**Background**

A carmaker is planning a compact rear-drive car with a turbocharged engine. Its line has no time to fit the nose piece by piece. It wants a complete front-end cooling module that goes onto the body in one lift. The module cools coolant, charge air and refrigerant, also at standstill. It holds the bonnet shut, carries two horns, feeds cold air to the engine's air cleaner and takes slow impacts.

**Goals**

- Reject 35 kW from coolant 65 K warmer than the outside air, at 5 m/s of air.
- Hold 2 bar of coolant, 2 bar of charge air at up to 200 °C and 30 bar of refrigerant.
- Hold 1,000 N of lift at each bonnet striker. Release both with at most 20 mm of cable and 100 N.
- Crumple before the body rails, which yield at 250 kN each.
- Let a garage change the refrigerant's drying agent with the module on the car.
- Cost at most 350 euros, assembled.

**Constraints**

- 100,000 modules a year.
- At most 1,750 mm wide, 600 mm high and 600 mm deep, hose ends included; at most 30 kg dry.
- Body rails: 780 mm between centres, 42 x 100 mm inside, rising 4° toward the front, with M10 cross bolts. Subframe lugs for M8: 730 mm apart, about 150 mm below the rails. Upper body flanges for M8: 1,080 mm apart.
- Strikers: 8 mm wire, 882 mm apart. The bonnet has its own safety catch.
- Connections: coolant 32, 20 and 16 mm; charge air 63 mm; refrigerant 10 mm.
- 12 V supply, at most 40 A for cooling.
- Road shocks of 5 g vertically and 2 g sideways; road salt and stones.
- The maker is a supplier of car cooling modules. Its press tools cannot raise collars round holes, and its line allows two minutes a station.

---

**What the nose has to carry**

Three kinds of load meet here. The fluids press from inside at 2, 2 and 30 bar. The bonnet pulls up with 1,000 N at each striker. The road shakes everything: the radiator with its condenser and fan weighs at most about 14 kg, so 5 g puts 14 x 49 / 2, or about 345 N, on each lower mount. A slow impact must end in parts that can be replaced, below the rails' 250 kN.

**Stacking three coolers in one air stream**

The radiator needs face area. A core of 580 x 334 mm has 0.194 m². At 5 m/s it passes about 1.1 kW per kelvin, so 35 kW warms the air by 31 K, 48% of the 65 K available. With the intercooler standing beside it, the extra core and tanks would take about 200 mm of width. A core of 380 x 440 mm would then have to reach 56%. The intercooler therefore lies underneath, 460 x 105 mm, in fresh air. The condenser stands in front of the radiator. The charge-air necks lean 27° upward, so that their hoses turn up within the permitted depth. The horns hang outboard on side arms, clear of the air stream.

**One fan, and a motor that suits the price**

Two 280 mm wheels would sweep 0.123 m². One 400 mm wheel sweeps 0.126 m² with a single motor, so it wins on cost. A brushless motor would last longer, but the 350 euros favour a bought brushed motor of 400 W with a small pulsing controller. It draws 400 / 12 = 33 A.

The wheel has nine blades that do not overlap, so a plain two-part mould releases them. Its outer band runs 4 mm inside the shroud's ring to limit back flow. The shroud is one moulding of glass-filled polypropylene, with 2.5 mm walls and four lattice struts to the motor. It spans radiator and intercooler. Its left screws stand in slots, because plastic and aluminium grow differently. A slot in its wall draws air through the controller's fins.

**A frame that folds before the rails**

The beam, crash boxes and lower supports are 6063-T6 extrusions, which come with their chambers ready. Beam and boxes weigh about 4 kg. The same sections in steel would add some 8 kg and pass the 30 kg limit. Thinner steel would need pressed halves and long seams.

Each crash box is 40 x 98 mm with 2.5 mm walls and two webs, about 875 mm² of metal. At 215 MPa it squashes at about 188 kN, below the rail's 250 kN. Its top and bottom are waisted to start the fold. Below, two square tubes and a steel cross bar make a second path to the subframe.

The upper carrier is 1.5 mm pressed steel, spot-welded to two lock panels and then electrocoated. Here sheet steel is cheap, and it takes the latch loads.

**Two latches on one pull**

Since the safety catch is on the bonnet, each claw needs only one tooth. The striker pulls 15 mm from the claw's pivot and the tooth bears about 20 mm from it, so 1,000 N becomes 760 N on the pawl. Over about 20 mm² that is some 38 MPa, light work for case-hardened steel. The force runs through the pawl's rivet, so it cannot cam the pawl out. The cable pulls 44 mm from that rivet, and a 20° swing takes 15.4 mm of cable. A second cable links the right latch to the left.

**Keeping the fluids in**

The cores are 3003 aluminium, brazed in a furnace near 600 °C. Plastic cannot go through it, so the tanks come afterwards: each foot squeezes a gasket from 4 to 3 mm, and the header's rim is crimped over it. Welded aluminium tanks would need no gasket. But the radiator's inlet tank carries ten necks, sockets, pins and screw bosses, which one moulding shot gives for almost nothing. The radiator tanks are PA6-GF30, the charge-air tanks PPS.

The pressure sets the tanks' walls. At 3.5 mm the radiator tanks would peak at 20 MPa, where hot polyamide carries about 17 for good. They have 4.5 mm, thickened inward. Bending falls with the square of the wall, and the tighter inner corners give back about 12%: 20 x (3.5 / 4.5)² x 1.12 is about 14 MPa. At 4 mm the charge-air tanks' corners would see 29 MPa, against about 30 for PPS at 200 °C. They have 5 mm and see 29 x (4 / 5)² x 1.15, or about 21. That is still too much for hot polyamide, so the cool tank is PPS too, though it costs more.

As the press tools raise no collars, the tubes are brazed only through the header sheet, 2 mm in the radiator. The radiator's fins therefore run to within 5.1 mm of the slots and back the flat walls. On that bare length a 0.3 mm wall would see 29 MPa, where brazed 3003 yields at about 40. The tubes have 0.4 mm and see 29 x (0.3 / 0.4)², or 16. Their waterway is 1.2 mm high instead of 1.4, and takes about 1.6 times the pressure to push the coolant through. Its side plates are brazed over the headers' ends to hold the stack. A 2 mm gap in their middle lets the tubes grow.

The condenser's 30 bar calls for bought multi-port tubes, whose webs tie the walls, and extruded end tanks. A difference of 50 K moves its 600 mm by 0.7 mm. It is screwed fast at the right and slides on two rubber-sleeved pins at the left. The receiver's cap is 5 mm thick: 3 mm would see 37 MPa, close to the yield of brazed 3003, and 5 mm sees 37 x (3 / 5)², or 13. The dryer is a cartridge with a 31 mm plug, and comes out upward through a 36 mm hole in the carrier.

**What 100,000 a year asks of the shapes**

The volume pays for progressive dies and moulds. Sheet parts keep one thickness and open bends. Mouldings have draft, with slides for the necks. Extrusions are sawn, drilled and, where needed, tapped; only the beam is also stretch-bent and has milled ends. Lower support, clevis, hanger and intercooler bracket each serve both sides, which saves tools. Motor, horns, dryer, condenser tubes, connector, O-rings and fasteners are bought.

**Building it in two-minute steps**

1. Weld the beam, crash boxes, hangers, supports and radiator seats. Set the rivet nuts; bolt on the cross bar and rivet on the skids.
2. Bolt on the braces and the coated carrier; add air guides, buffers and latches.
3. Braze the cores and crimp on the tanks. Join radiator and condenser into a pack.
4. Bring the pack in from the engine side, 10 mm high, and lower it into its seats. Bolt the intercooler in from below.
5. Connect the refrigerant pipes. Fit the fan unit, built beforehand with its controller.
6. Add hoses, side arms, horns and the intake duct.

**Check against the brief**

- Heat, 35 kW, and cooling at standstill: to be tested. The condenser warms part of the radiator's air; by how much, and what the fan moves at standstill, must be worked out first.
- Size: met. 1,546 mm over the horns and under 1,600 with cable ends, of 1,750; 525 mm high, 517 mm deep, of 600 each.
- Fits: met as drawn. The boxes stand 780 mm apart, rise 4° and have 1 mm of play a side in the rails, which the welded frame must keep to. The M8 holes are 730 and 1,080 mm apart, the latches 882. Hose ends are 32, 20, 16 and 63 mm, refrigerant pipes 10.
- Mass: met, 24.3 kg of 30.
- Supply: met, 33 A of 40.
- Pressures: to be tested. The radiator tanks' peaks are estimated at 14 MPa, where hot polyamide carries about 17 for good, and the charge-air tanks' corners at 21 against about 30. The radiator tubes' bare ends are estimated at 16 MPa and the receiver's cap at 13, where brazed 3003 yields at about 40. The radiator tanks have the thinnest margin, and a burst could scald whoever leans over the engine. Before release all of it is to be burst-tested hot.
- Striker load: to be tested. The lock panels are estimated at 200 MPa against 355.
- Release: travel met, 15.4 mm of 20, which leaves 4.6 for slack and stretch. The force is estimated at 75 N and is to be tested.
- Crumpling: the squash load, 188 kN, is below the rails' limit of 250; the fold itself is to be tested.
- Drying agent: met. The 31 mm plug passes the carrier's 36 mm hole.
- Shocks, salt and stones: to be tested.
- Station time: to be tested on the line, once each of the six steps is divided among stations.
- Cost: not costed. Parts and assembly are still to be priced against the 350 euros. The brushed motor, single wheel, moulded tanks and shared parts serve it.

Trade-offs accepted: the hoses hold their pressure only with an aramid ply, which has to be bought in. The cooler pack hides the lock panels' bolts, so it must come out rearward first. The shroud's lower skirt may move about 2 mm of its 6 mm gap when hot.

design.py (build123d, millimetres) builds the pieces and their assembly, and ends with product, the parts list, where each made piece names the folder of its shop programs. Its other words: bodies: what moves as one, the first standing still; joins: how the copies of a body hold; joints: a tree, each at 0 in the pose drawn; after: joints that move first; stops: copies that meet at the end of a range; couples: gears, screws, belts and cables; springs: their two ends; cables: drawn only; order: each copy with the way it comes from, and how far; show: about six seconds of the product at work; stands: false if it is held, hung or bolted down; mounted: what a wall, door or bench holds; part_of: the larger machine; yearly: how many are made in a year; spec: the ratings, loads, sizes and flows of such a product. Part 1 of 3:

FILE: design.py
"""Front-end cooling module of a car, seen from the engine: crash frame, lock carrier, three coolers and the fan."""
from collections import namedtuple
from functools import cache
from math import atan2, cos, degrees, hypot, radians, sin, tan

from build123d import *
from build123d.topology import SkipClean

# The car's front is +y. Handed pieces are drawn for the right side (+x); frame sheets keep the car's x and z.
SIDES = (-1, 1)
UP, DOWN, REAR, FRONT, LEFT, RIGHT = (0, 0, 1), (0, 0, -1), (0, -1, 0), (0, 1, 0), (-1, 0, 0), (1, 0, 0)
CLEAR_M6, CLINCH_HOLE, RIVET_NUT_HOLE, RIVET_NUT_HEAD = 6.6, 8.7, 9, 1.5
PILOT, CLEAR_SCREW, BLIND_HOLE = 3.8, 5.5, 4.9  # for 4.8 tapping screws and blind rivets

# Crash frame
BEAM_Y, BEAM_Z, BEAM_DEPTH, BEAM_HEIGHT, WALL = 268, 224, 36, 106, 2.5
BEAM_RADIUS, BEAM_SWEEP, BEAM_STRAIGHT = 1500, 12, 382  # sweep
NOTCH_X, NOTCH_Z, NOTCH_R, WINDOW_X, WINDOW_Z, WINDOW_H = 622, -30, 8, (626, 658), 12, 14
BOX_X, BOX_Y, BOX_Z, BOX_W, BOX_H, BOX_RISE, BOX_WAIST, BOX_WEB = 390, -130, 197, 40, 98, 4, 13, 16
RAIL_HOLES, RAIL_HOLE = ((60, -8), (110, 26)), 11  # M10 cross bolts of the body rails
PANEL_BOLTS = ((167, 0), (167, 27))  # along and above the box's axis
SUPPORT_X, SUPPORT_Z, SUPPORT_W, SUPPORT_Y = 369, 50, 44, (-80, 136)
CLEVIS_W, CLEVIS_H, CLEVIS_REACH, CLEVIS_WALL, CLEVIS_IN, CLEVIS_HOLE, CLEVIS_PIN = 56, 48, 32, 4, 4, 9, 21
HANGER_T, SEAT_T, MOUNT_X, MOUNT_Z = 4, 3, 344, (146, 447)
SKID_Y, SKID_LENGTH, SKID_W, SKID_EAR, SKID_T = 15, 170, 36, 63, 3
BAR_Y, BAR_Z, BAR_D, BAR_WALL, BAR_MIDDLE, BAR_RADIUS, BAR_SWEEP, BAR_END = 152, 33, 25, 1.5, 840, 200, 12, 110
BAR_BOLTS, BAR_PLATE_T = (90, 116), 3

# Lock carrier
SHEET, CARRIER_Y, CARRIER_Z, CARRIER_DEPTH, CARRIER_STEP, CARRIER_CROWN, WING_RISE = 1.5, 20, 496, 130, 5, 6, 10
WING_X, WING_HOLE = 553, (540, 32)
UNDER_Z = CARRIER_Z - SHEET
PANEL_Y, PANEL_X = 60, BOX_X - BOX_W / 2
BUFFER_X, BUFFER_Y, BUFFER_HOLE, BUFFER_BORE = 352, 122, 14, 6
ARM_T, ARM_BOLTS, STRAP_BOLT, STRAP_T = 2, ((494, 278), (532, 287)), (695, 241), 2
HORN_AT = (714, 34, 206)
BRACKET_BOLT = (369, MOUNT_Z[1])
BRACE_TOP, BRACE_FOOT, BRACE_W, BRACE_TAB = (140, 117), (296, 239), 24, 12  # braces
GUIDE_X, GUIDE_RIVETS, GUIDE_WEB, GUIDE_REACH, GUIDE_T = 382, (290, 418), -18, 60, 2  # air guides
DUCT_X, DUCT_SCREWS, DUCT_FLOOR, DUCT_RIM, DUCT_WALL = 383, (318, 368), 40, -48, 2
INLET_X, INLET_Y, INLET_Z = 373, 12, (291, 409)  # the duct's inlet takes the corner of its floor and inner wall

# Bonnet latch
LATCH_X, LATCH_Y, LATCH_DROP, LATCH_T, LATCH_HALF, LATCH_BOLT, LATCH_HOLE = 441, 52, 24, 3, 38, (27, 15), 9  # wide holes, to set it to the striker
LEVER_T, LEVER_PLAY, PIVOT_D, RIVET_TAIL, STRIKER_SLOT, STRIKER_FLOOR = 4, 0.15, 8, 6, 9, -5.5  # a slam ends on the plate, before the claw meets its pin
CLAW_AT, CLAW_R, CLAW_ROOT, CLAW_OPEN, CLAW_OVER = (-15, -6), 22.5, 17, 40, 6
PAWL_AT, PAWL_SWING, PAWL_SPRING, PAWL_CABLE, PAWL_LINK, PAWL_W = (14, -26), 20, 28, 44, 10, 14
PEG_D, PEG_LENGTH, PEG_GROOVE, PEG_R, PEG_ANGLE = 5, 12, 9.6, 15.5, 225
SPRING_WIRE, SPRING_D, SPRING_COILS, SPRING_FREE = 1, 8, 26, 31
FERRULE_D, FERRULE_SLOT, FERRULE_OUT = 6, 5.4, 4
SHEATH_R, RELEASE_R = 40, 54  # least bend of a Bowden sheath, and the release cable's loop; the link's loops stand further out, as its abutments are the plate's edges

# Coolers: length between headers, depth, tubes, tube height and wall, fin height, strip, pitch and lanced rows, centre
Core = namedtuple("Core", "length depth tubes tube wall fin strip pitch lances x y z")
PACK_X = 7  # the pack stands off centre to clear the refrigerant ports
RAD = Core(580, 26, 41, 2, 0.4, 6, 0.1, 1.25, 3, PACK_X, 13, 297)
AIR = Core(460, 64, 7, 7.5, 0.5, 6.5, 0.1, 1.5, 5, PACK_X, 32, 59.5)
CON = Core(600, 16, 28, 2.5, 0.45, 6.5, 0.1, 1.25, 2, -33, 52, 294)  # condenser
INSERT_FOLDS, INSERT_PITCH, INSERT_STRIP, INSERT_LANCES = 32, 1.8, 0.15, 40  # they stir the charge air and tie the tube's walls
CON_PORTS, CON_WEB = 10, 0.45  # of each condenser tube
BRAZE_GAP, PLATE_T, PLATE_LIP = 0.05, 1, 6
PLATE_GAP, TONGUE_W, TONGUE_LAP = 2, 20, 8  # of the radiator's side plates
HEADER_T, HEADER_R, TROUGH, SLOT_LAND, MOUTH_R, TUBE_OUT = {RAD: 2, AIR: 2.5}, 1, {RAD: 4.5, AIR: 6}, 1, 7, 10.5
GASKET_T, GASKET_SET, GASKET_W, FOOT_T, FOOT_W, FOOT_PLAY, TANK_WALL = 4, 3, 3.8, 4, 5.5, 0.4, 2.5
FLAT_WALL = {RAD: 4.5, AIR: 5}
TAB_W, TAB_GAP = 5, {RAD: 3, AIR: 0}  # the intercooler's rim is rolled over in one piece along each side
RAD_TANK, RAD_AXIS, AIR_TANK, AIR_AXIS, AIR_SLOPE = 40, 26, 94, 47, 21  # heights over the tank's foot
NECK_D, NECK_END, NECK_Z, NECK_ROOT, BEAD, BEAD_LENGTH = 32, 58, {-1: 440, 1: 254}, 27, 1, 9  # hose necks of 16, 32 and 63, beaded as in DIN 71550
SIDE_NECK_D, SIDE_NECK_Z, SOCKET_D, SOCKET_END = 16, 388, 23, 33
ELBOW_TILT, ELBOW_WALL, ELBOW_RISE, ELBOW_REACH, ELBOW_EAR, ELBOW_FLANGE, ELBOW_WEB = 45, 2, 9, 46, 20, 3, 17  # a piece of its own, screwed on
ELBOW_PILOT, ELBOW_SEAL, ELBOW_GLAND = (15, 9), 2, (18.2, 2.7)
AIR_NECK_D, AIR_NECK_END, AIR_NECK_Z, AIR_NECK_TILT = 63, 62, 62, 27
HOSE_WALL, HOSE_GRIP, RING_W, RING_T, RING_BITE = 2.8, 0.3, 9, 0.8, 0.4  # walls thin enough to strip off a mandrel
BOSS_D, REAR_BOSS_Z, FRONT_BOSS_Y, FRONT_BOSS_Z = 10, {-1: (150, 312, 408), 1: (150, 450)}, 48, (180, 400)
AIR_PIN_Y, AIR_PIN_HALF, AIR_BOLT_Y, AIR_BOLT_HALF, JOGGLE_Y, JOGGLE_ANGLE = 50, 14, 117, 9, 92, 15  # intercooler mounts
PIN_D, BUSH_D, BUSH_LIP, BUSH_LIP_D, BUSH_GRIP = 14, 20, 2, 24, 0.2

# Condenser ends: a slotted plate in an extruded tank. It is screwed fast at the right, and slides on two pins at the left.
CON_PLATE_W, CON_PLATE_T, CON_TUBE_OUT, MANIFOLD_HALF, MANIFOLD_W, MANIFOLD_DEPTH, CHAMBER_W, CHAMBER_DEPTH = 22, 2, 4, 131.5, 25, 20, 17, 15
DISC_Z, DISC_T, DISC_TAB = (-126.5, -54, 126.5), 2.5, 10  # cap, baffle over the 8 subcooling tubes, cap
RECEIVER_AT, RECEIVER_D, RECEIVER_BORE, RECEIVER_PORTS, RECEIVER_PORT_Y, CAP_T, CON_FOOT_T = (33, 6), 31, 21.5, (-45, -117), 3, 5, 3
PLUG_THREAD, PLUG_PITCH, PLUG_DEPTH, SEAT_D, SEAT_DEPTH, PLUG_SEAL, PLUG_SEAL_Z, DRYER_LENGTH, DRYER_ACCESS = 26, 1.5, 10, 22, 28, (19, 2), (-19, -24), 232, 36
SLIDE_Z, SLIDE_PIN, SLIDE_D, SLIDE_LENGTH = (175, 263), 10, 14, 16
PORT_Z, PIPE_D, PIPE_WALL, PORT_PITCH, PORT_THREAD, PORT_SEAL, FLANGE_T, SPIGOT, SLEEVE_IN = (283.5, 193.5), 10, 1, 17, 14, 1.5, 8, 7, 3
BLOCK_DEPTH, BLOCK_Z, PIPE_RADIUS, PIPE_DROP = 40, (165, 309), 20, 55
PORT_D, PORT_FACE = PIPE_D - 2 * PIPE_WALL, CON.y - MANIFOLD_W / 2 - BLOCK_DEPTH
RECEIVER_X, RECEIVER_Y, PORT_X = CON.x + CON.length / 2 + RECEIVER_AT[0], CON.y + RECEIVER_AT[1], CON.x - (CON.length + MANIFOLD_DEPTH) / 2

# Fan, about its axis, with heights toward the engine
FAN_X, FAN_Z, SHROUD_WALL, DECK, RIM, LOW_RIM = 2, 231, 2.5, 32, 2, 6  # the skirt's gap to the radiator, and to the intercooler
SHROUD_STEP, SHROUD_TOP, LIP_TOP, CLIP_X, LINK_Z, EAR_SLOT, EAR_RIB, EAR_RUN = -106, 239, 258, (-150, 196), 246, 4, 14, 64
STOP_Z, STOP_D, STOP_LENGTH, STOP_HOLE = 22, 10, 16.5, 5  # rubber stops of the shroud's lower corners
RING_R, RING_OUT, RING_TOP, STRUT_LOW, MOUNT_R, MOUNT_LOW, MOUNT_TOP = 204, 215, 74, 67, 75, 92, 116
STRUT_ANGLES, STRUT_CURVE, STRUT_HALF = (40, 149, 221, 296), ((76, 52), (130, 25), (213, 0)), 4.5
CHANNEL = ((68, 6), (156, -52), (206, -118))
MOTOR_D, MOTOR_SCREW_R, MOTOR_SCREW_ANGLE, MOTOR_FRONT, MOTOR_BACK, DRIVER_R = 104, 63, 57, 46, 138, 18
WHEEL_R, WHEEL_WALL, HUB_R, HUB_Z, BAND_Z, BLADES, BLADE_T = 200, 2.5, 79, (26, 65), (38, 63), 9, 3
BLADE_ROWS = ((77.5, 72, 106, 37, 61), (105, 71, 100, 37, 59), (135, 75, 100, 37, 57), (165, 85, 105, 38, 54), (198.7, 99, 115, 39, 50))  # radius; trailing and leading edge, angle; leading and trailing edge, height
BOX_AT, SINK_L, SINK_W, SINK_T, FIN_H, FINS, FIN_PITCH = (238, -67, 234), 104, 64, 3, 12, 12, 6.5  # controller
LUG_X, LUG_Y, LUG_Z, LUG_T = 46, -21, -12, 3
CASE_L, CASE_W, CASE_H, CASE_WALL, CASE_GASKET, CASE_SEAL, CASE_POST, CASE_BOSS, CASE_PILOT = 78, 62, 24, 2, 3, 2, 6.4, 5.5, 3
SEAL_Y, SEAL_Z, SEAL_HOLE, WIRE_D, WIRE_HALF, SIGNAL_D, SIGNAL_AT = -10, 12.5, 12, 4, 2.4, 1.5, 3.6  # wire seals
CASE_SCREWS = [(x * LUG_X, y * 26) for x in SIDES for y in SIDES]
BOARD_L, BOARD_W, BOARD_R, BOARD_T, BOARD_Z, BOARD_SCREWS = 70, 54, 2, 1.6, 4, ((30, 22), (-30, -22))
PAD, PAD_T, PAD_AT = 16, 1, ((-16, 7), (26, 7), (-11, -18))  # thermal pads under both pairs of transistors and the diode
PADS = {"plus": (23.5, -15), "earth": (23.5, -5), "signal": (23.5, 19), "motor plus": (-24, -15), "motor minus": (-24, -5)}  # for the wires
PLUG_AT, PLUG_Y, PLUG_SKIRT, POLE_HALF = (259, 306), -46, 18, 4.5


def polar(r, angle):
    return Vector(r * cos(radians(angle)), r * sin(radians(angle)))


def facing(x, y, z):
    """A sketch plane that looks at the engine."""
    return Plane((x, y, z), (1, 0, 0), (0, -1, 0))


def sideways(side, x, y, z):
    """A sketch plane that looks out of the car's side, with its x upward."""
    return Plane((x, y, z), (0, 0, 1), (side, 0, 0))


def shape(*corners):
    """A face through corners (x, y) or (x, y, radius)."""
    area = sum(a[0] * b[1] - a[1] * b[0] for a, b in zip(corners, corners[1:] + corners[:1]))
    face = Face(Wire.make_polygon([c[:2] for c in corners[:: 1 if area > 0 else -1]]))
    for x, y, r in (c for c in corners if c[2:]):
        face = face.fillet_2d(r, [min(face.vertices(), key=lambda v: hypot(v.X - x, v.Y - y))])
    return face


def rounded(x0, y0, x1, y1, r):
    return shape((x0, y0, r), (x1, y0, r), (x1, y1, r), (x0, y1, r))


def drafted(face, start, end, draft=1.0):
    """The face extruded from one height to another, narrowing on the way."""
    body = Solid.extrude_taper(face, (0, 0, abs(end - start)), draft)
    return Pos(0, 0, start) * (body if end > start else body.mirror(Plane.XY))


def turned(*corners, angle=360):
    """A profile of (radius, height) revolved about z."""
    return Solid.revolve(Plane.XZ * shape(*corners), angle, Axis.Z)


def post(d, start, end, draft=0.5):
    """A round boss that is d across at its end."""
    return turned((0, start), (d / 2 + abs(end - start) * tan(radians(draft)), start), (d / 2, end), (0, end))


def bore(d, start, end):
    return post(d, start, end, 0)


def drilled(d, depth):
    return turned((0, 0), (d / 2, 0), (d / 2, depth), (0, depth + d / 2 / tan(radians(59))))


def rib(path, start, end, t=2.6):
    """A drafted rib along a line (two points) or an arc (three)."""
    edge = Edge.make_line(*path) if len(path) == 2 else Edge.make_three_point_arc(*path)
    tip = t / 2 - (end - start) * tan(radians(0.55))
    section = Plane(edge @ 0, Vector(0, 0, 1).cross(edge % 0), edge % 0) * shape((-t / 2, start), (t / 2, start), (tip, end), (-tip, end))
    if len(path) == 2:
        return Solid.extrude(section, edge @ 1 - edge @ 0)
    return Solid.revolve(section, degrees(edge.length / edge.radius), Axis(edge.arc_center, (edge @ 0 - edge.arc_center).cross(edge % 0)))


def flange(a, b, t, leg, angle=90):
    """Bend (inside radius t) and leg on the edge a to b of a sheet from z = 0 to t, whose metal lies right of that edge.
    leg: its length, or a face with x along the edge and y away from the bend."""
    edge = Vector(b) - Vector(a)
    root, hinge = Plane(a, edge, (0, 0, 1)), Axis(Vector(a) + (0, 0, 2 * t if angle > 0 else -t), edge * angle)
    knee = Solid.revolve(root * (Plane.XZ * shape((0, 0), (edge.length, 0), (edge.length, t), (0, t))), abs(angle), hinge)
    face = leg if isinstance(leg, Face) else shape((0, 0), (edge.length, 0), (edge.length, leg, 2), (0, leg, 2))
    return knee.fuse((root * Solid.extrude(face, (0, 0, t))).rotate(hinge, abs(angle)))


def handed(part, side):
    return part if side > 0 else part.mirror(Plane.YZ)


def swept_path(corners, radii):
    """A line through the corners, rounded by the radii."""
    with BuildLine() as path:
        FilletPolyline(*corners, radius=radii)
    return path.wire()


# ---------------------------------------------------------------- crash frame
@cache
def beam_section():
    with BuildSketch() as section:
        RectangleRounded(BEAM_DEPTH, BEAM_HEIGHT, 5)
        with GridLocations(1, (BEAM_HEIGHT - WALL) / 2, 1, 2):
            RectangleRounded(BEAM_DEPTH - 2 * WALL, (BEAM_HEIGHT - 3 * WALL) / 2, 2.5, mode=Mode.SUBTRACT)
    return section.face()


BEAM_KNEE = polar(BEAM_RADIUS, 90 - BEAM_SWEEP) - (0, BEAM_RADIUS)
BEAM_TIP = BEAM_KNEE + polar(BEAM_STRAIGHT, -BEAM_SWEEP)


def make_bumper_beam():
    with BuildPart() as beam:
        with BuildLine():
            Line((-BEAM_TIP.X, BEAM_TIP.Y), (-BEAM_KNEE.X, BEAM_KNEE.Y))
            ThreePointArc((-BEAM_KNEE.X, BEAM_KNEE.Y), (0, 0), BEAM_KNEE)
            Line(BEAM_KNEE, BEAM_TIP)
        sweep(Plane(BEAM_TIP, polar(1, 90 - BEAM_SWEEP), polar(1, -BEAM_SWEEP)) * beam_section())
        with BuildSketch(Plane.XZ):
            for side in SIDES:
                add(rounded(side * NOTCH_X, NOTCH_Z, side * 2 * NOTCH_X, -BEAM_HEIGHT, NOTCH_R))
                with Locations((side * sum(WINDOW_X) / 2, WINDOW_Z)):
                    SlotCenterToCenter(WINDOW_X[1] - WINDOW_X[0], WINDOW_H)
        extrude(amount=BEAM_Y, mode=Mode.SUBTRACT)
        with Locations(*[(side * BRACE_FOOT[0], BRACE_FOOT[1] - BEAM_Y, BEAM_HEIGHT / 2) for side in SIDES]):
            Hole(RIVET_NUT_HOLE / 2, 10)
    return beam.part


@cache
def box_section():
    """Three chambers; top and bottom are waisted to start the fold."""
    w, h = BOX_W / 2, BOX_H / 2
    top = [(w, h, 5), (11, h, 4), (0, h - BOX_WAIST - 3, 6), (-11, h, 4), (-w, h, 5)]
    with BuildSketch() as section:
        add(shape(*top, *[(-x, -y, r) for x, y, r in top]))
        offset(amount=-WALL, mode=Mode.SUBTRACT)
        with GridLocations(1, 2 * BOX_WEB, 1, 2):
            Rectangle(BOX_W - WALL, WALL)
    return section.face()


BOX_PLACE = {side: Pos(side * BOX_X, BOX_Y, BOX_Z) * Rot(BOX_RISE, 0, 0) for side in SIDES}
BEAM_BACK = Plane(BEAM_KNEE + (0, BEAM_Y) - polar(BEAM_DEPTH / 2, 90 - BEAM_SWEEP), z_dir=polar(1, 90 - BEAM_SWEEP))
BOX_CUT = Plane(BOX_PLACE[1].inverse() * BEAM_BACK.location)
PANEL_BOLT_AT = [(BOX_PLACE[1] * Pos(0, y, z)).position for y, z in PANEL_BOLTS]


def make_crash_box(side):
    with BuildPart() as box:
        extrude(Plane.XZ * box_section(), 2 * BEAM_Y, dir=(0, 1, 0))
        split(bisect_by=BOX_CUT, keep=Keep.BOTTOM)
        with BuildSketch(Plane.YZ), Locations(*RAIL_HOLES):
            Circle(RAIL_HOLE / 2)
        extrude(amount=BOX_W, both=True, mode=Mode.SUBTRACT)
        with BuildSketch(Plane.YZ.offset(-BOX_W / 2)), Locations(*PANEL_BOLTS):
            Circle(RIVET_NUT_HOLE / 2)
        extrude(amount=2 * WALL, mode=Mode.SUBTRACT)
    return handed(box.part, side)


SUPPORT_HOLES = (  # wall, diameter, places
    (1, RIVET_NUT_HOLE, [(y, 0) for y in BAR_BOLTS]),
    (-1, RIVET_NUT_HOLE, [(AIR_BOLT_Y, way * AIR_BOLT_HALF) for way in SIDES]),
    (-1, BLIND_HOLE, [(SKID_Y + way * SKID_EAR, 0) for way in SIDES]),
)


def make_lower_support():
    with BuildPart() as support:
        with BuildSketch(Plane.XZ.offset(-SUPPORT_Y[1])):
            RectangleRounded(SUPPORT_W, SUPPORT_W, 3)
            offset(amount=-WALL, mode=Mode.SUBTRACT)
        extrude(amount=SUPPORT_Y[1] - SUPPORT_Y[0])
        for way, d, places in SUPPORT_HOLES:
            with BuildSketch(Plane.YZ), Locations(*places):
                Circle(d / 2)
            extrude(amount=way * SUPPORT_W, mode=Mode.SUBTRACT)
    return support.part


def clevis_section():
    w, t, e = CLEVIS_W / 2, CLEVIS_WALL, -CLEVIS_REACH
    half = [(w, 0, 2), (w, e, 1), (w - t, e, 1), (w - t, -t, 3), (2, -t, 1), (2, -t - 3, 1)]
    return shape(*half, *[(-x, y, r) for x, y, r in half[::-1]])


def make_clevis():
    with BuildPart() as clevis:
        extrude(clevis_section(), CLEVIS_H / 2, both=True)
        with Locations(Plane.YZ), Locations((-CLEVIS_PIN, 0)):
            Cylinder(CLEVIS_HOLE / 2, CLEVIS_W, mode=Mode.SUBTRACT)  # M8 bolt of the subframe
    return clevis.part


def make_hanger():
    """Ties the lower support to the crash box; the sketch's x is the car's y."""
    with BuildPart() as hanger:
        extrude(shape((-45, 0, 2), (70, 0, 2), (70, 116, 6), (14, 112, 6), (6, 84, 30), (-45, 52, 30)), HANGER_T)
    return hanger.part


def make_radiator_seat(side):
    """The sketch's x runs along the car; the bush lies in the notch."""
    y, z, r = RAD.y, MOUNT_Z[0], BUSH_D / 2
    with BuildPart() as seat:
        with BuildSketch():
            add(shape((-16, 34), (36, 34, 5), (36, z + 12, 5), (y, z + 12), (y, z - 2), (-8, z - 2, 4), (-10, 95, 10), (-16, 74, 4)))
            with Locations((y, z + 20)):
                SlotCenterToCenter(40, 2 * r, rotation=90, mode=Mode.SUBTRACT)
        extrude(amount=SEAT_T)
        add(flange((-16, 34), (-16, 68), SEAT_T, 17, -90))
        add(flange((36, z - 6), (36, SUPPORT_Z + SUPPORT_W / 2), SEAT_T, 12))  # stands on the support against side loads
        add(Plane((-16, 54, -13), z_dir=(-1, 0, 0)) * bore(6, 0, 10), mode=Mode.SUBTRACT)
    return handed(seat.part, side)

def make_skid():
    """Ribbed block under the lower support; z points out of the car."""
    half, high, web = SKID_LENGTH / 2, SUPPORT_Z - SUPPORT_W / 2, 2.4
    with BuildPart() as skid:
        add(drafted(shape((-half, high, 2), (half, high, 2), (half - 4, 0, 5), (4 - half, 0, 5)), 0, SKID_W))
        for k in range(-3, 4):
            base, tip = (high - web, web - 1) if k % 2 else (web, high - web + 1)
            add(drafted(shape((19.5 * k - 16.5, base, 1.5), (19.5 * k + 16.5, base, 1.5), (19.5 * k, tip, 1.5)), 0, SKID_W - WALL, 0.6), mode=Mode.SUBTRACT)
        for way in SIDES:
            add(drafted(shape(*[(way * x, y, 1.5) for x, y in ((61.5, web), (half - 6.5, web), (half - 2.8, high - web), (half - 8, high - web))]), 0, SKID_W - WALL, 0.6), mode=Mode.SUBTRACT)
        with BuildSketch():
            for x in (-SKID_EAR, SKID_EAR):
                add(shape((x - 13, high - 1.5), (x + 13, high - 1.5), (x + 8, SUPPORT_Z + 9, 6), (x - 8, SUPPORT_Z + 9, 6)))
                with Locations((x, SUPPORT_Z)):
                    Circle(CLEAR_SCREW / 2, mode=Mode.SUBTRACT)
        extrude(amount=SKID_T)
    return skid.part


def bar_corners():
    lead = BAR_RADIUS * tan(radians(BAR_SWEEP / 2))
    knee = Vector(BAR_MIDDLE / 2 + lead, 0)
    tip = knee + polar(BAR_END + lead, -BAR_SWEEP)
    return [Vector(-tip.X, tip.Y), -knee, knee, tip]


def pipe(corners, radius, d, wall):
    path = swept_path(corners, radius)
    with BuildPart() as tube:
        with BuildSketch(Plane(path @ 0, z_dir=path % 0)):
            Circle(d / 2)
            Circle(d / 2 - wall, mode=Mode.SUBTRACT)
        sweep(path=path)
    return tube.part


def make_lower_bar():
    return pipe(bar_corners(), BAR_RADIUS, BAR_D, BAR_WALL)

def make_bar_plate():
    """About the bar's axis; the sketch's x is the car's y."""
    rear, up = BAR_BOLTS[0] - BAR_Y - 12, SUPPORT_Z - BAR_Z
    with BuildPart() as plate:
        with BuildSketch():
            add(shape((rear, up - 13, 5), (-24, -19, 10), (0, -19, 2), (0, up + 7, 2), (-20, up + 13, 10), (rear, up + 13, 5)))
            Circle(BAR_D / 2, mode=Mode.SUBTRACT)
            with Locations(*[(y - BAR_Y, up) for y in BAR_BOLTS]):
                Circle(CLEAR_M6 / 2, mode=Mode.SUBTRACT)
        extrude(amount=BAR_PLATE_T)
    return plate.part


# ---------------------------------------------------------------- lock carrier
def carrier_form(inset, low):
    """The room under the carrier's top face, or under a face that lies inset below it, down to the height low."""
    i, half = inset, [(190, CARRIER_CROWN), (320, 0), (494, 0), (526, WING_RISE), (WING_X + 20, WING_RISE)]
    path = swept_path([(-x, 0, z) for x, z in half[::-1]] + [(x, 0, z) for x, z in half], 70)
    slide, d, s = i * tan(atan2(CARRIER_STEP, 12) / 2), CARRIER_DEPTH, CARRIER_STEP
    section = shape((i, low), (i, -i, 5 - i), (68 + slide, -i, 6 + i), (80 + slide, s - i, 8 - i), (d - i, s - i, 5 - i), (d - i, low))
    return Solid.sweep(Pos(path @ 0) * (Plane.YZ * section), path)


def carrier_holes():
    """Places from the carrier's rear edge, and diameters."""
    holes = [(0, BUFFER_Y - CARRIER_Y, BUFFER_HOLE), (RECEIVER_X, RECEIVER_Y - CARRIER_Y, DRYER_ACCESS)]  # the dryer is drawn out through the second
    for side in SIDES:
        holes += [(side * BUFFER_X, BUFFER_Y - CARRIER_Y, BUFFER_HOLE), (side * BRACE_TOP[0], BRACE_TOP[1] - CARRIER_Y, CLEAR_M6), (side * WING_HOLE[0], WING_HOLE[1], 9)]
        holes += [(side * LATCH_X + way * LATCH_BOLT[0], LATCH_Y - LATCH_BOLT[1] - CARRIER_Y, LATCH_HOLE) for way in SIDES]
    return holes


def striker_windows():
    return [rounded(side * LATCH_X - 14, 10, side * LATCH_X + 14, 58, 5) for side in SIDES]


def make_upper_carrier():
    plan = [(532, -5), (532, 8, 2), (WING_X, 14, 6), (WING_X, 52, 6), (532, 60, 4), (532, CARRIER_DEPTH + 5)]
    edge = [(WING_X, -80), (WING_X, 4), (532, 4), (524, -5, 4), (490, -12, 20), (330, -12, 50), (190, -8, 50)]
    with BuildPart() as carrier:
        add(carrier_form(0, -50))
        add(carrier_form(SHEET, -60), mode=Mode.SUBTRACT)
        extrude(shape(*plan, *[(-x, *rest) for x, *rest in plan[::-1]]), 100, both=True, mode=Mode.INTERSECT)
        for y in (0, CARRIER_DEPTH):  # the flanges are trimmed from the side
            with BuildSketch(Plane.XZ.offset(-y)):
                add(shape(*edge, *[(-x, *rest) for x, *rest in edge[::-1]]))
            extrude(amount=6, both=True, mode=Mode.SUBTRACT)
        with BuildSketch():
            add(striker_windows())
            for x, y, d in carrier_holes():
                with Locations((x, y)):
                    Circle(d / 2)
        extrude(amount=20, both=True, mode=Mode.SUBTRACT)
    return carrier.part


def make_lock_panel(side):
    """Carries the carrier's end in front of the latch, on two uprights; the inner one is bolted to the crash box."""
    x, top, low, t = PANEL_X, UNDER_Z - 2 * SHEET, 263, SHEET
    gap, sill = 14, 395
    with BuildPart() as panel:
        with BuildSketch():
            add(shape((x, low), (546, low, 4), (546, 299, 4), (520, 299, 4), (513, 289, 4), (478, 289, 4), (475, 305, 8), (484, 392), (484, sill), (492, top - 6), (492, top),
                      (LATCH_X + gap, top), (LATCH_X + gap, top - 34, 6), (LATCH_X - gap, top - 34, 6), (LATCH_X - gap, top), (355, top), (355, 430, 4), (x + 3, 430, 1), (x + 3, 426, 1), (x, 426)))
            add(shape((394, 280, 6), (458, 280, 6), (458, sill + 3, 1), (454, sill + 3, 1), (454, sill), (398, sill), (398, sill + 3, 1), (394, sill + 3, 1)), mode=Mode.SUBTRACT)
            with Locations((469, 358)):
                SlotOverall(46, 9, rotation=87, mode=Mode.SUBTRACT)
            with Locations((482, 452), (480, 436)):
                SlotOverall(9, 6, mode=Mode.SUBTRACT)
            with Locations(*ARM_BOLTS, BRACKET_BOLT):
                Circle(CLINCH_HOLE / 2, mode=Mode.SUBTRACT)
            for places, d in (([(DUCT_X, z) for z in DUCT_SCREWS], CLEAR_SCREW), ([(GUIDE_X, z) for z in GUIDE_RIVETS], BLIND_HOLE)):
                with Locations(*places):
                    Circle(d / 2, mode=Mode.SUBTRACT)
        extrude(amount=t)
        add(flange((x, low), (x, 426), t, shape((0, 0), (163, 0), (163, 14, 4), (16, 14, 8), (4, 38, 8), (-66, 38, 6), (-66, 4, 4), (-4, 4, 2))))
        add(flange((454, sill), (398, sill), t, 5))
        add(flange((492, top - 6), (484, sill), t, 14, -90))
        for a, b in ((355, LATCH_X - gap), (LATCH_X + gap, 490)):
            add(flange((a, top), (b, top), t, 18, -90))
        for at in PANEL_BOLT_AT:
            add(Plane((x, at.Z, PANEL_Y + t - at.Y), z_dir=(-1, 0, 0)) * bore(CLEAR_M6, 0, 5), mode=Mode.SUBTRACT)
    return handed(panel.part, side)


def make_side_arm(side):
    """Carries the horn; the car's wing is bolted to its tip."""
    with BuildPart() as arm:
        with BuildSketch():
            add(shape((374, 263, 3), (420, 263), (672, 255), (683, 255, 3), (683, 229, 5), (707, 229, 5), (707, 251, 3), (724, 251, 3), (733, 259, 2), (753, 225, 4), (766, 231, 4), (753, 290, 5),
                      (697, 290, 5), (697, 261, 1.5), (692, 261, 1.5), (692, 264), (558, 270), (558, 267, 1.5), (553, 267, 1.5), (551, 304, 5), (472, 304, 8), (458, 280, 10), (374, 280, 3)))
            with Locations(*ARM_BOLTS, STRAP_BOLT):
                Circle(CLEAR_M6 / 2, mode=Mode.SUBTRACT)
            with Locations((504, 295)):
                SlotOverall(10, 6, rotation=90, mode=Mode.SUBTRACT)
            with Locations((714, 279)):
                RectangleRounded(12, 13, 2, mode=Mode.SUBTRACT)
            with Locations((734, 270), (757, 235)):
                Circle(2.5, mode=Mode.SUBTRACT)
        extrude(amount=ARM_T)
        add(flange((558, 270), (692, 264), ARM_T, shape((0, 0), (hypot(134, 6), 0), (125, 22, 5), (10, 22, 5)), -90))
        add(flange((672, 255), (420, 263), ARM_T, 16, -90))
    return handed(arm.part, side)


def make_horn_strap(side):
    """About its bolt; the foot lies on the horn."""
    t, x, reach = STRAP_T, HORN_AT[0] - STRAP_BOLT[0], PANEL_Y - HORN_AT[1] - STRAP_T
    low = HORN_AT[2] + 2 * t - STRAP_BOLT[1]
    with BuildPart() as strap:
        with BuildSketch():
            add(shape((-10, low), (10, low), (10, 10, 6), (-10, 10, 6)))
            Circle(CLINCH_HOLE / 2, mode=Mode.SUBTRACT)
        extrude(amount=t)
        add(flange((10, low), (-10, low), t, shape((0, 0), (20, 0), (20, 12, 8), (10 - x + 4, reach + 14, 8), (10 - x - 14, reach + 2, 8), (0, 4, 4))))
        add(Plane((x, low, 2 * t + reach), z_dir=(0, -1, 0)) * bore(CLEAR_M6, 0, 3 * t), mode=Mode.SUBTRACT)
    return handed(strap.part, side)


BRACE_RUN = Vector(BRACE_FOOT) - Vector(BRACE_TOP)
BRACE_Z = (UNDER_Z + CARRIER_STEP + CARRIER_CROWN - SHEET, BEAM_Z + BEAM_HEIGHT / 2 + RIVET_NUT_HEAD)


def brace_web():
    """The web's slope and length, which bring both tabs onto their bolts."""
    t, slope = SHEET, 1
    for _ in range(8):
        run, drop = BRACE_RUN.length - 2 * BRACE_TAB - 3 * t * sin(slope), BRACE_Z[0] - BRACE_Z[1] - 3 * t * (1 - cos(slope))
        slope = atan2(drop, run)
    return degrees(slope), hypot(run, drop)


def brace_plane():
    """The underside of the web."""
    slope = brace_web()[0]
    return Plane(Pos(BRACE_TAB + SHEET * sin(radians(slope)), 0, SHEET * (cos(radians(slope)) - 1)) * Rot(0, slope, 0))


def make_front_brace():
    """A channel with a tab at each end, about the underside of its upper tab."""
    (slope, length), t, w = brace_web(), SHEET, BRACE_W / 2
    with BuildPart() as web:
        extrude(shape((0, -w), (length, -w), (length, w), (0, w)), t)
        add(flange((0, -w), (0, w), t, BRACE_TAB + 10, -slope))
        add(flange((length, w), (length, -w), t, BRACE_TAB + 10, slope))
        add(flange((16, w), (length - 30, w), t, 9, -90))
        add(flange((length - 30, -w), (16, -w), t, 9, -90))
    with BuildPart() as brace:
        add(brace_plane() * web.part)
        add([bore(CLINCH_HOLE, -t, 2 * t), Pos(BRACE_RUN.length, 0, BRACE_Z[1] - BRACE_Z[0]) * bore(CLEAR_M6, -t, 2 * t)], mode=Mode.SUBTRACT)
    return brace.part


def make_upper_bracket():
    """About its bush; x runs to the car's front, z out of its side."""
    t, front = SEAT_T, PANEL_Y - RAD.y - 2 * SEAT_T
    with BuildPart() as bracket:
        with BuildSketch():
            add(shape((-16, -16, 15), (front, -16), (front, 16), (-16, 16, 15)))
            Circle(BUSH_D / 2, mode=Mode.SUBTRACT)
        extrude(amount=t)
        add(flange((front, 16), (front, -16), t, 30))
        add(Plane((front, 0, BRACKET_BOLT[0] - MOUNT_X), z_dir=(1, 0, 0)) * bore(CLEAR_M6, 0, 3 * t), mode=Mode.SUBTRACT)
    return bracket.part


def make_bush():
    r, waist, lip = PIN_D / 2 - BUSH_GRIP, BUSH_D / 2, BUSH_LIP_D / 2
    with BuildPart() as bush:
        add(turned((r, -BUSH_LIP), (lip, -BUSH_LIP, 0.5), (lip, 0), (waist, 0), (waist, SEAT_T), (lip, SEAT_T), (lip, SEAT_T + BUSH_LIP, 0.5), (r, SEAT_T + BUSH_LIP)))
    return bush.part


def buffer(*head):
    """A hollow rubber stop, buttoned into the carrier."""
    r = BUFFER_HOLE / 2
    with BuildPart() as stop:
        add(turned((BUFFER_BORE / 2, -6), (r - 1, -6), (r + 1.2, -SHEET - 1), (r + 1.2, -SHEET), (r, -SHEET), (r, 0), *head, (0, 5), (BUFFER_BORE / 2, 5, 1)))
    return stop.part


def make_bonnet_buffer():
    return buffer((17, 0), (16.5, 11, 2), (0, 11))


def make_centre_buffer():
    return buffer((13, 0), (12, 14, 6), (4, 14, 1), (3.5, 18, 2), (0, 18))


def make_air_guide():
    """Leads the grille's air to the coolers and, at the right, to the intake duct; about the middle of its two rivets, z to the car's front."""
    half, x = (GUIDE_RIVETS[1] - GUIDE_RIVETS[0]) / 2, GUIDE_WEB
    ear = [(x + 6, half - 9, 3), (9, half - 9, 5), (9, half + 9, 5), (x - 2, half + 9, 5)]
    with BuildPart() as guide:
        add(rib([(x, -half), (x, half)], 0, GUIDE_REACH, 2.7))
        extrude(Plane.YZ * shape((-half, 0), (half, 0), (half - 20, GUIDE_REACH, 10), (20 - half, GUIDE_REACH, 10)), 2 * x, mode=Mode.INTERSECT, dir=RIGHT)
        with BuildSketch():
            add(shape(*ear, *[(u, -v, r) for u, v, r in ear[::-1]]))
            with GridLocations(1, 2 * half, 1, 2):
                Circle(CLEAR_SCREW / 2, mode=Mode.SUBTRACT)
        extrude(amount=GUIDE_T)
    return guide.part


def duct_form(inset, over=0):
    """The duct's outside, or the room that lies inset within it; z runs from the rim to the car's front."""
    deep = shape((346, 432, 4), (406, 383, 30), (457, 386, 14), (457, 288, 18), (376, 275, 22), (346, 292, 10))
    lip = shape((325, 304, 8), (362, 284, 8), (362, 380, 4), (325, 374, 8))
    bodies = []
    for face, depth, r in ((deep, DUCT_FLOOR - DUCT_RIM, 3.5), (lip, 30, 3.5)):
        body = drafted(Face(face.outer_wire().offset_2d(-inset)) if inset else face, 0, depth - inset, 0.6)
        bodies.append(body.fillet(r - inset, body.faces().sort_by(Axis.Z)[-1].edges()))
    return bodies[0].fuse(bodies[1]).mirror(Plane.XY)


def make_intake_duct():
    floor = DUCT_RIM - DUCT_FLOOR
    with BuildPart() as duct:
        add(duct_form(0))
        add(duct_form(DUCT_WALL), mode=Mode.SUBTRACT)
        add(drafted(rounded(INLET_X - 40, INLET_Z[0], INLET_X, INLET_Z[1], 4), floor - 1, DUCT_RIM - INLET_Y, 0.6), mode=Mode.SUBTRACT)
        with BuildSketch():  # tab for the air cleaner's clip
            add(shape((404, 384.5), (436, 384), (436, 398, 3), (396, 398, 1), (394, 395)))
        extrude(amount=-DUCT_WALL)
        with Locations(*[(DUCT_X, z) for z in DUCT_SCREWS]):
            add(post(BOSS_D, floor + 1, DUCT_RIM - PANEL_Y))
            add(bore(PILOT, DUCT_RIM - PANEL_Y, floor - 1), mode=Mode.SUBTRACT)
    return duct.part


# ---------------------------------------------------------------- bonnet latch
CLAW_PEG, CLAW_STOP = Vector(CLAW_AT) + polar(PEG_R, PEG_ANGLE), Vector(CLAW_AT) + polar(PEG_R, 180)
SPRING_PEG, CABLE_PEG = Vector(PAWL_AT) - (0, PAWL_SPRING), Vector(PAWL_AT) - (0, PAWL_CABLE)
LINK_PEG = CABLE_PEG - (PAWL_LINK, 0)
PAWL_STOP = Vector(PAWL_AT) + Vector((PAWL_W + PEG_D) / 2, -26).rotate(Axis.Z, PAWL_SWING)
PAWL_NOSE, PAWL_PEGS = CLAW_AT[0] - PAWL_AT[0] + 0.2, ((0, -PAWL_SPRING), (0, -PAWL_CABLE), (-PAWL_LINK, -PAWL_CABLE))
PIVOT_BORE, LEVER_Z = PIVOT_D + 0.2, LATCH_T + LEVER_PLAY
CABLE_Z = LEVER_Z + PEG_GROOVE
SPRING_LENGTH = (SPRING_PEG - CLAW_PEG).length - PEG_D


def make_latch_plate():
    w, ear, t, top, low, s = LATCH_HALF, 18, LATCH_T, LATCH_DROP - 2 * LATCH_T, CABLE_PEG.Y - 9, STRIKER_SLOT / 2 + 0.5
    with BuildPart() as plate:
        with BuildSketch():
            add(shape((-w, low), (w, low), (w, top), (ear, top), (ear, top - 3, 2), (s, 8, 4), (s, STRIKER_FLOOR, 4), (-s, STRIKER_FLOOR, 4), (-s, 8, 4), (-ear, top - 3, 2), (-ear, top), (-w, top)))
            with Locations(CLAW_AT, PAWL_AT):
                Circle(RIVET_TAIL / 2, mode=Mode.SUBTRACT)
            with Locations(CLAW_STOP, PAWL_STOP):
                Circle(PEG_D / 2, mode=Mode.SUBTRACT)
        extrude(amount=t)
        for a, b in ((-w, -ear), (ear, w)):
            add(flange((a, top), (b, top), t, LATCH_BOLT[1] + 10 - 2 * t))
        add([flange((w, low + 30), (w, low), t, 12), flange((-w, low), (-w, low + 30), t, 12)])  # abutments of the cable sheaths
        with BuildSketch(Plane.YZ), Locations((CABLE_PEG.Y, CABLE_Z)):
            Circle(FERRULE_D / 2)
            Rectangle(FERRULE_SLOT, 12, align=(Align.CENTER, Align.MIN))
        extrude(amount=2 * w, both=True, mode=Mode.SUBTRACT)
        for way in SIDES:
            add(Plane((way * LATCH_BOLT[0], top, LATCH_BOLT[1]), z_dir=(0, 1, 0)) * bore(CLINCH_HOLE, 0, 3 * t), mode=Mode.SUBTRACT)
    return plate.part


def make_claw(stock=0.0):
    """stock: left on the tooth and in the holes, to be ground and reamed away."""
    x, y, s = -CLAW_AT[0], -CLAW_AT[1], STRIKER_SLOT / 2
    with BuildPart() as claw:
        with BuildSketch():
            with BuildLine():
                ThreePointArc((0, CLAW_R), (-CLAW_R, 0), (stock, -CLAW_R))
                Line((stock, -CLAW_R), (stock, -CLAW_ROOT))  # the tooth
                RadiusArc((stock, -CLAW_ROOT), polar(CLAW_ROOT, -35), -CLAW_ROOT)
                FilletPolyline(polar(CLAW_ROOT, -35), (x + 11, y - 11), (x + 11, y - s), (x - s, y - s), (x - s, y + s), (x + 6, y + s), (x + 6, y + 13), (0, CLAW_R), radius=[2, 2, 4, 4, 1.5, 4])
            make_face()
            Circle(PIVOT_BORE / 2 - stock, mode=Mode.SUBTRACT)
            SlotArc(Edge.make_three_point_arc(*[polar(PEG_R, a) for a in (180 - CLAW_OPEN + 1.1, 170, 180 + CLAW_OVER - 1.1)]), PEG_D + 0.6, mode=Mode.SUBTRACT)
            with Locations(polar(PEG_R, PEG_ANGLE)):
                Circle(PEG_D / 2 - stock, mode=Mode.SUBTRACT)
        extrude(amount=LEVER_T)
    return claw.part


def make_pawl(stock=0.0):
    nose, top, w = PAWL_NOSE - stock, CLAW_AT[1] - CLAW_ROOT - PAWL_AT[1], PAWL_W / 2
    with BuildPart() as pawl:
        with BuildSketch():
            add(shape((nose, top, 0.5), (nose, -4, 2), (-w, -9, 4), (-w, w - PAWL_CABLE, 4), (-w - PAWL_LINK, w - PAWL_CABLE, 5),
                      (-w - PAWL_LINK, -w - PAWL_CABLE, 5), (w, -w - PAWL_CABLE, 5), (w, top)))
            Circle(9)
            Circle(PIVOT_BORE / 2 - stock, mode=Mode.SUBTRACT)
            with Locations(*PAWL_PEGS):
                Circle(PEG_D / 2 - stock, mode=Mode.SUBTRACT)
        extrude(amount=LEVER_T)
    return pawl.part


RIVET_SHOULDER, RIVET_HEAD, RIVET_SET = LEVER_T + 2 * LEVER_PLAY, (13, 2), (9, 1.6)


def rivet_profile(upset):
    r, s, (head, thick), (wide, low) = RIVET_TAIL / 2, RIVET_SHOULDER, RIVET_HEAD, RIVET_SET
    end = -LATCH_T - low * (1 if upset else (wide / RIVET_TAIL) ** 2)
    tail = [(wide / 2, end), (wide / 2, -LATCH_T), (r, -LATCH_T)] if upset else [(r, end)]
    return [(0, end), *tail, (r, 0), (PIVOT_D / 2, 0), (PIVOT_D / 2, s), (head / 2, s), (head / 2, s + thick - 0.5), (head / 2 - 0.5, s + thick), (0, s + thick)]


def make_pivot_rivet(upset=True):
    with BuildPart() as rivet:
        add(turned(*rivet_profile(upset)))
    return rivet.part


def make_latch_spring():
    with BuildPart() as spring:
        add(turned((SPRING_D / 2 - SPRING_WIRE, 0), (SPRING_D / 2, 0), (SPRING_D / 2, SPRING_LENGTH), (SPRING_D / 2 - SPRING_WIRE, SPRING_LENGTH)))
    return spring.part


# ---------------------------------------------------------------- coolers
def rows(core, count):
    """Heights of so many rows at the tubes' pitch, about the core's middle."""
    return [(k - (count - 1) / 2) * (core.tube + core.fin) for k in range(count)]


def stack_height(core):
    return core.tubes * core.tube + (core.tubes + 1) * core.fin


def tube_ends(core):
    half = core.length / 2 + (CON_TUBE_OUT if core is CON else TUBE_OUT)
    return -half, half


def tube_section(core):
    """The condenser's tube is parted by webs, which bear its 30 bar."""
    with BuildSketch() as section:
        SlotOverall(core.depth, core.tube)
        SlotOverall(core.depth - 2 * core.wall, core.tube - 2 * core.wall, mode=Mode.SUBTRACT)
        if core is CON:
            with GridLocations((core.depth - core.wall) / CON_PORTS, 1, CON_PORTS - 1, 1):
                Rectangle(CON_WEB, core.tube - core.wall)
    return section.face()


def make_flat_tube(core):
    start, end = tube_ends(core)
    with BuildPart() as tube:
        extrude(Plane.YZ.offset(start) * tube_section(core), end - start, dir=RIGHT)
    return tube.part


def fin_count(core):
    """The radiator's fins run right up to the headers, as they alone back its tubes' flat walls."""
    return 2 * int(core.length / core.pitch / 2) - 2 * (core is not RAD)

def folded_fin(count, pitch, height, strip, length, lances):
    """A square wave of foil along x, lanced into rows that stand half a pitch apart. Like louvres they break up the boundary layer"""
    def row(shift):
        half, faces = strip / 2, []
        for way in SIDES:  # the foil's lower and upper face
            levels = half + way * half, height - half + way * half
            line = [(-half, levels[0])]
            for k in range(count - (shift > 0)):
                x = (k + shift) * pitch - way * half * (-1) ** k
                line += [(x, levels[k % 2]), (x, levels[1 - k % 2])]
            faces.append([*line, ((count - 1) * pitch + half, line[-1][1])])
        return Solid.extrude(Plane.XZ * shape(*dict.fromkeys(faces[0] + faces[1][::-1])), (0, length / lances, 0))
    waves = row(0), row(0.5)
    with SkipClean():
        return waves[0].fuse(*[Pos(0, k * length / lances) * waves[k % 2] for k in range(1, lances)], glue=True)


def fin_sizes(core):
    """As deep as the tubes are flat."""
    return fin_count(core), core.pitch, core.fin, core.strip, core.depth - core.tube, core.lances


def make_fin(core):
    return folded_fin(*fin_sizes(core))


INSERT_SIZES = INSERT_FOLDS, INSERT_PITCH, AIR.tube - 2 * (AIR.wall + BRAZE_GAP), INSERT_STRIP, AIR.length, INSERT_LANCES  # it slides in, and the stack is pressed onto it


def make_insert():
    return folded_fin(*INSERT_SIZES)

def make_side_plate(core):
    """The radiator's come in two halves. A tongue brazed over each header's end holds the stack against its pressure, and the gap between the halves lets the tubes grow."""
    t, y, end = PLATE_T, (core.depth - core.tube) / 2, core.length / 2
    x = end - 2 * t
    start = PLATE_GAP / 2 if core is RAD else -x
    with BuildPart() as plate:
        extrude(shape((start, -y), (x, -y), (x, y), (start, y)), t)
        if core is not AIR:
            leg = shape((0, 0), (x - start, 0), (x - start, PLATE_LIP - 2 * t), (0, PLATE_LIP - 2 * t))
            add([flange((start, y), (x, y), t, leg), flange((x, -y), (start, -y), t, leg)])
        if core is RAD:
            rise = mouth(core, FOOT_W + FOOT_PLAY + HEADER_T[core])[0] + BRAZE_GAP - stack_height(core) / 2
            tongue = shape((x - t, 0), (end, 0, 2 * t), (end, rise, t), (end + TONGUE_LAP, rise), (end + TONGUE_LAP, rise + t), (end - t, rise + t, 2 * t), (end - t, t, t), (x - t, t))
            extrude(Plane.XZ * tongue, TONGUE_W / 2, both=True)
    return plate.part


def mouth(core, grow=0.0):
    """Half length and half width of the tank's mouth, grown."""
    rim = SLOT_LAND + HEADER_R + HEADER_T[core] + FOOT_PLAY + grow
    return stack_height(core) / 2 - core.fin + rim, core.depth / 2 + rim


def mouth_face(core, grow):
    x, y = mouth(core, grow)
    return rounded(-x, -y, x, y, MOUTH_R + grow)


def header_form(core, under, top):
    """The room over the header's inner face, or over a face that lies so far under it, up to the height top."""
    t = HEADER_T[core]
    with BuildPart() as room:
        extrude(Pos(0, 0, t - under) * mouth_face(core, FOOT_W + FOOT_PLAY + under), top - t + under, dir=UP)
        extrude(Pos(0, 0, t - under) * mouth_face(core, -FOOT_PLAY - under), TROUGH[core], dir=UP, mode=Mode.SUBTRACT)
        fillet(room.faces().filter_by(Plane.XY).sort_by(Axis.Z)[1].edges(), HEADER_R + t - under)
        fillet(room.faces().sort_by(Axis.Z)[0].edges(), HEADER_R + under)
    return room.part


def header_slots(core):
    with BuildSketch(mode=Mode.PRIVATE) as slots, Locations(*[(z, 0) for z in rows(core, core.tubes)]):
        SlotOverall(core.depth + 2 * BRAZE_GAP, core.tube + 2 * BRAZE_GAP, rotation=90)
    return slots.sketch


def make_header(core, crimped=True):
    """A drawn tray with a closed trough for gasket and tank foot; its tabs are folded over the foot. The slots have no collars"""
    t, curl, over, pitch = HEADER_T[core], 0.4, FOOT_PLAY + FOOT_W - TANK_WALL - 0.8, TAB_W + TAB_GAP[core]
    rim, (x, y) = t + GASKET_SET + FOOT_T - curl, mouth(core, FOOT_W + FOOT_PLAY)
    hook = shape((0, 0), (t, 0), (t, curl + t, t + curl - 0.01), (-over, curl + t), (-over, curl), (0, curl, curl - 0.01))
    tab = hook if crimped else shape((0, 0), (t, 0), (t, hook.area / t), (0, hook.area / t))
    with BuildPart() as header:
        add(header_form(core, t, rim))
        add(header_form(core, 0, rim + 1), mode=Mode.SUBTRACT)
        extrude(header_slots(core), TUBE_OUT, dir=UP, mode=Mode.SUBTRACT)
        for turn, along, out in ((0, x, y), (90, y, x), (180, x, y), (270, y, x)):
            count = int((2 * (along - MOUTH_R - FOOT_W - FOOT_PLAY) - TAB_W) / pitch) + 1
            add([Rot(0, 0, turn) * Pos((k - (count - 1) / 2) * pitch - TAB_W / 2, out, rim) * Solid.extrude(Plane.YZ * tab, (TAB_W, 0, 0)) for k in range(count)])
    return header.part


def make_gasket(core):
    """Hugs the trough's inner wall, under the tank's own; the foot squeezes it by a quarter, and it spreads outward."""
    with BuildPart() as gasket:
        with BuildSketch():
            add(mouth_face(core, GASKET_W - FOOT_PLAY))
            offset(amount=-GASKET_W, mode=Mode.SUBTRACT)
        extrude(amount=GASKET_T)
        fillet(gasket.faces().filter_by(Plane.XY).edges(), HEADER_R)
    return gasket.part


def header_place(core, side):
    return sideways(side, core.x + side * core.length / 2, core.y, core.z)


def tank_place(core, side):
    return header_place(core, side).offset(HEADER_T[core] + GASKET_SET)


def tank_form(core, grow):
    """The tank's shape, grown from its mouth."""
    if core is RAD:
        body, r = drafted(mouth_face(core, grow), 0, RAD_TANK - TANK_WALL + grow, 1.5), 5
    else:
        x, y = mouth(core, grow)
        end = Pos(0, 0, AIR_TANK - TANK_WALL + grow) * rounded(AIR_SLOPE - x, 2.5 - y, x - 2.5, y - 2.5, MOUTH_R + grow)
        body, r = Solid.make_loft([mouth_face(core, grow).outer_wire(), end.outer_wire()], ruled=True), 5
    return body.fillet(r + grow, body.faces().sort_by(Axis.Z)[-1].edges())


def tank_room(core):
    """The tanks' wide flat walls are thicker, toward the inside, from above the header's middle on."""
    return tank_form(core, TANK_WALL - FLAT_WALL[core]).fuse(drafted(mouth_face(core, 0), 0, FOOT_T, 5))


Stub = namedtuple("Stub", "plane d hole floor end")  # a neck, socket or screw boss along its plane's z, bored from floor to end


def tank_stubs(core, side):
    """Necks and bosses on the rear wall and on the front wall; the first is the hose neck."""
    def across(z, way):
        return Plane((z - core.z, 0, RAD_AXIS), (0, 0, 1), (0, way * side, 0))

    def boss(z, way, end):
        return Stub(across(z, way), BOSS_D, PILOT, mouth(RAD, 1.5)[1], end)
    if core is RAD:
        rear = [Stub(across(NECK_Z[side], 1), NECK_D, NECK_D - 2 * TANK_WALL, 0, NECK_END)]
        rear += [Stub(across(SIDE_NECK_Z, 1), SOCKET_D, ELBOW_PILOT[0] - 0.1, 10, SOCKET_END), boss(SIDE_NECK_Z - ELBOW_EAR, 1, SOCKET_END)] * (side < 0)
        rear += [boss(z, 1, RAD.y + DECK - SHROUD_WALL) for z in REAR_BOSS_Z[side]]
        return rear, [boss(z, -1, FRONT_BOSS_Y - RAD.y) for z in FRONT_BOSS_Z * (side > 0)]
    way, wall = polar(1, side * (90 - AIR_NECK_TILT)), side * mouth(core)[1]
    neck = Plane((AIR_NECK_Z - core.z, wall, AIR_AXIS), (0, 0, 1), way)
    return [Stub(neck, AIR_NECK_D, AIR_NECK_D - 2 * TANK_WALL - 0.8, -20, AIR_NECK_END)], []


COLLAR_X, AIR_COLLAR_X = MOUNT_X - BUSH_LIP, tank_place(AIR, 1).origin.X + AIR_TANK  # where the bushes lie on the tanks
AIR_PIN_Z = [SUPPORT_Z + way * AIR_PIN_HALF for way in SIDES]
SLIDE_END = SLIDE_LENGTH / 2 - PORT_X


def stub_hole(stub):
    hole = post(stub.hole, stub.end, stub.floor, 0.5 * (stub.hole > PILOT))
    return stub.plane * (hole + bore(ELBOW_GLAND[0], stub.end - ELBOW_GLAND[1], stub.end) if stub.d == SOCKET_D else hole)


def hose_seat(d, start, end):
    """A plain seat, with a bead all round its end."""
    r, rear = d / 2, end - BEAD_LENGTH
    return turned((0, start), (r, start), (r, rear), (r + BEAD, rear + 0.6, 0.5), (r + BEAD, rear + 3, 2), (r - 0.3, end), (0, end))


def make_tank(core, side):
    neck, *stubs = [s for wall in tank_stubs(core, side) for s in wall]
    if core is RAD:
        pins, top, out, spare = [(z - core.z, 0) for z in MOUNT_Z], RAD_TANK, COLLAR_X, 2
    else:
        pins, top, out, spare = [(z - core.z, side * (core.y - AIR_PIN_Y)) for z in AIR_PIN_Z], AIR_TANK, AIR_COLLAR_X, 0
    foot = side * tank_place(core, side).origin.X
    collar = out - foot
    with BuildPart() as tank:
        add(drafted(mouth_face(core, FOOT_W), FOOT_T, 0))
        add(tank_form(core, TANK_WALL))
        add(neck.plane * post(neck.d + 2 * BEAD + 0.2, neck.floor - FLAT_WALL[core], NECK_ROOT))  # the hose's stop
        add(neck.plane * hose_seat(neck.d, NECK_ROOT, neck.end))
        add([s.plane * post(s.d, s.floor - 9, s.end) for s in stubs])
        with Locations(*pins):
            add(post(PIN_D, top - 2, collar + 2 * BUSH_LIP + SEAT_T + spare))
            add(post(PIN_D + 4, top - 8, collar))
            add(post(PIN_D - 4, collar + 12, top + 3 * (core is RAD and side < 0)), mode=Mode.SUBTRACT)  # the inlet neck's bore passes under the upper left pin
        for z in SLIDE_Z * (core is RAD and side < 0):
            add(Pos(z - core.z, 0) * post(SLIDE_PIN, top - 2, SLIDE_END - foot))
            add(Pos(z - core.z, 0) * post(SLIDE_PIN - 2 * TANK_WALL, SLIDE_END - foot, top), mode=Mode.SUBTRACT)
        add([tank_room(core), *map(stub_hole, (neck, *stubs))], mode=Mode.SUBTRACT)
    return tank.part


Hose = namedtuple("Hose", "neck d grip knee mouth radius end_d")  # pushed grip onto its neck; straight to knee, then to mouth


def stub_end(core, side, k=0):
    stub = tank_stubs(core, side)[0][k]
    return Plane(tank_place(core, side).location * stub.plane.offset(stub.end).location)
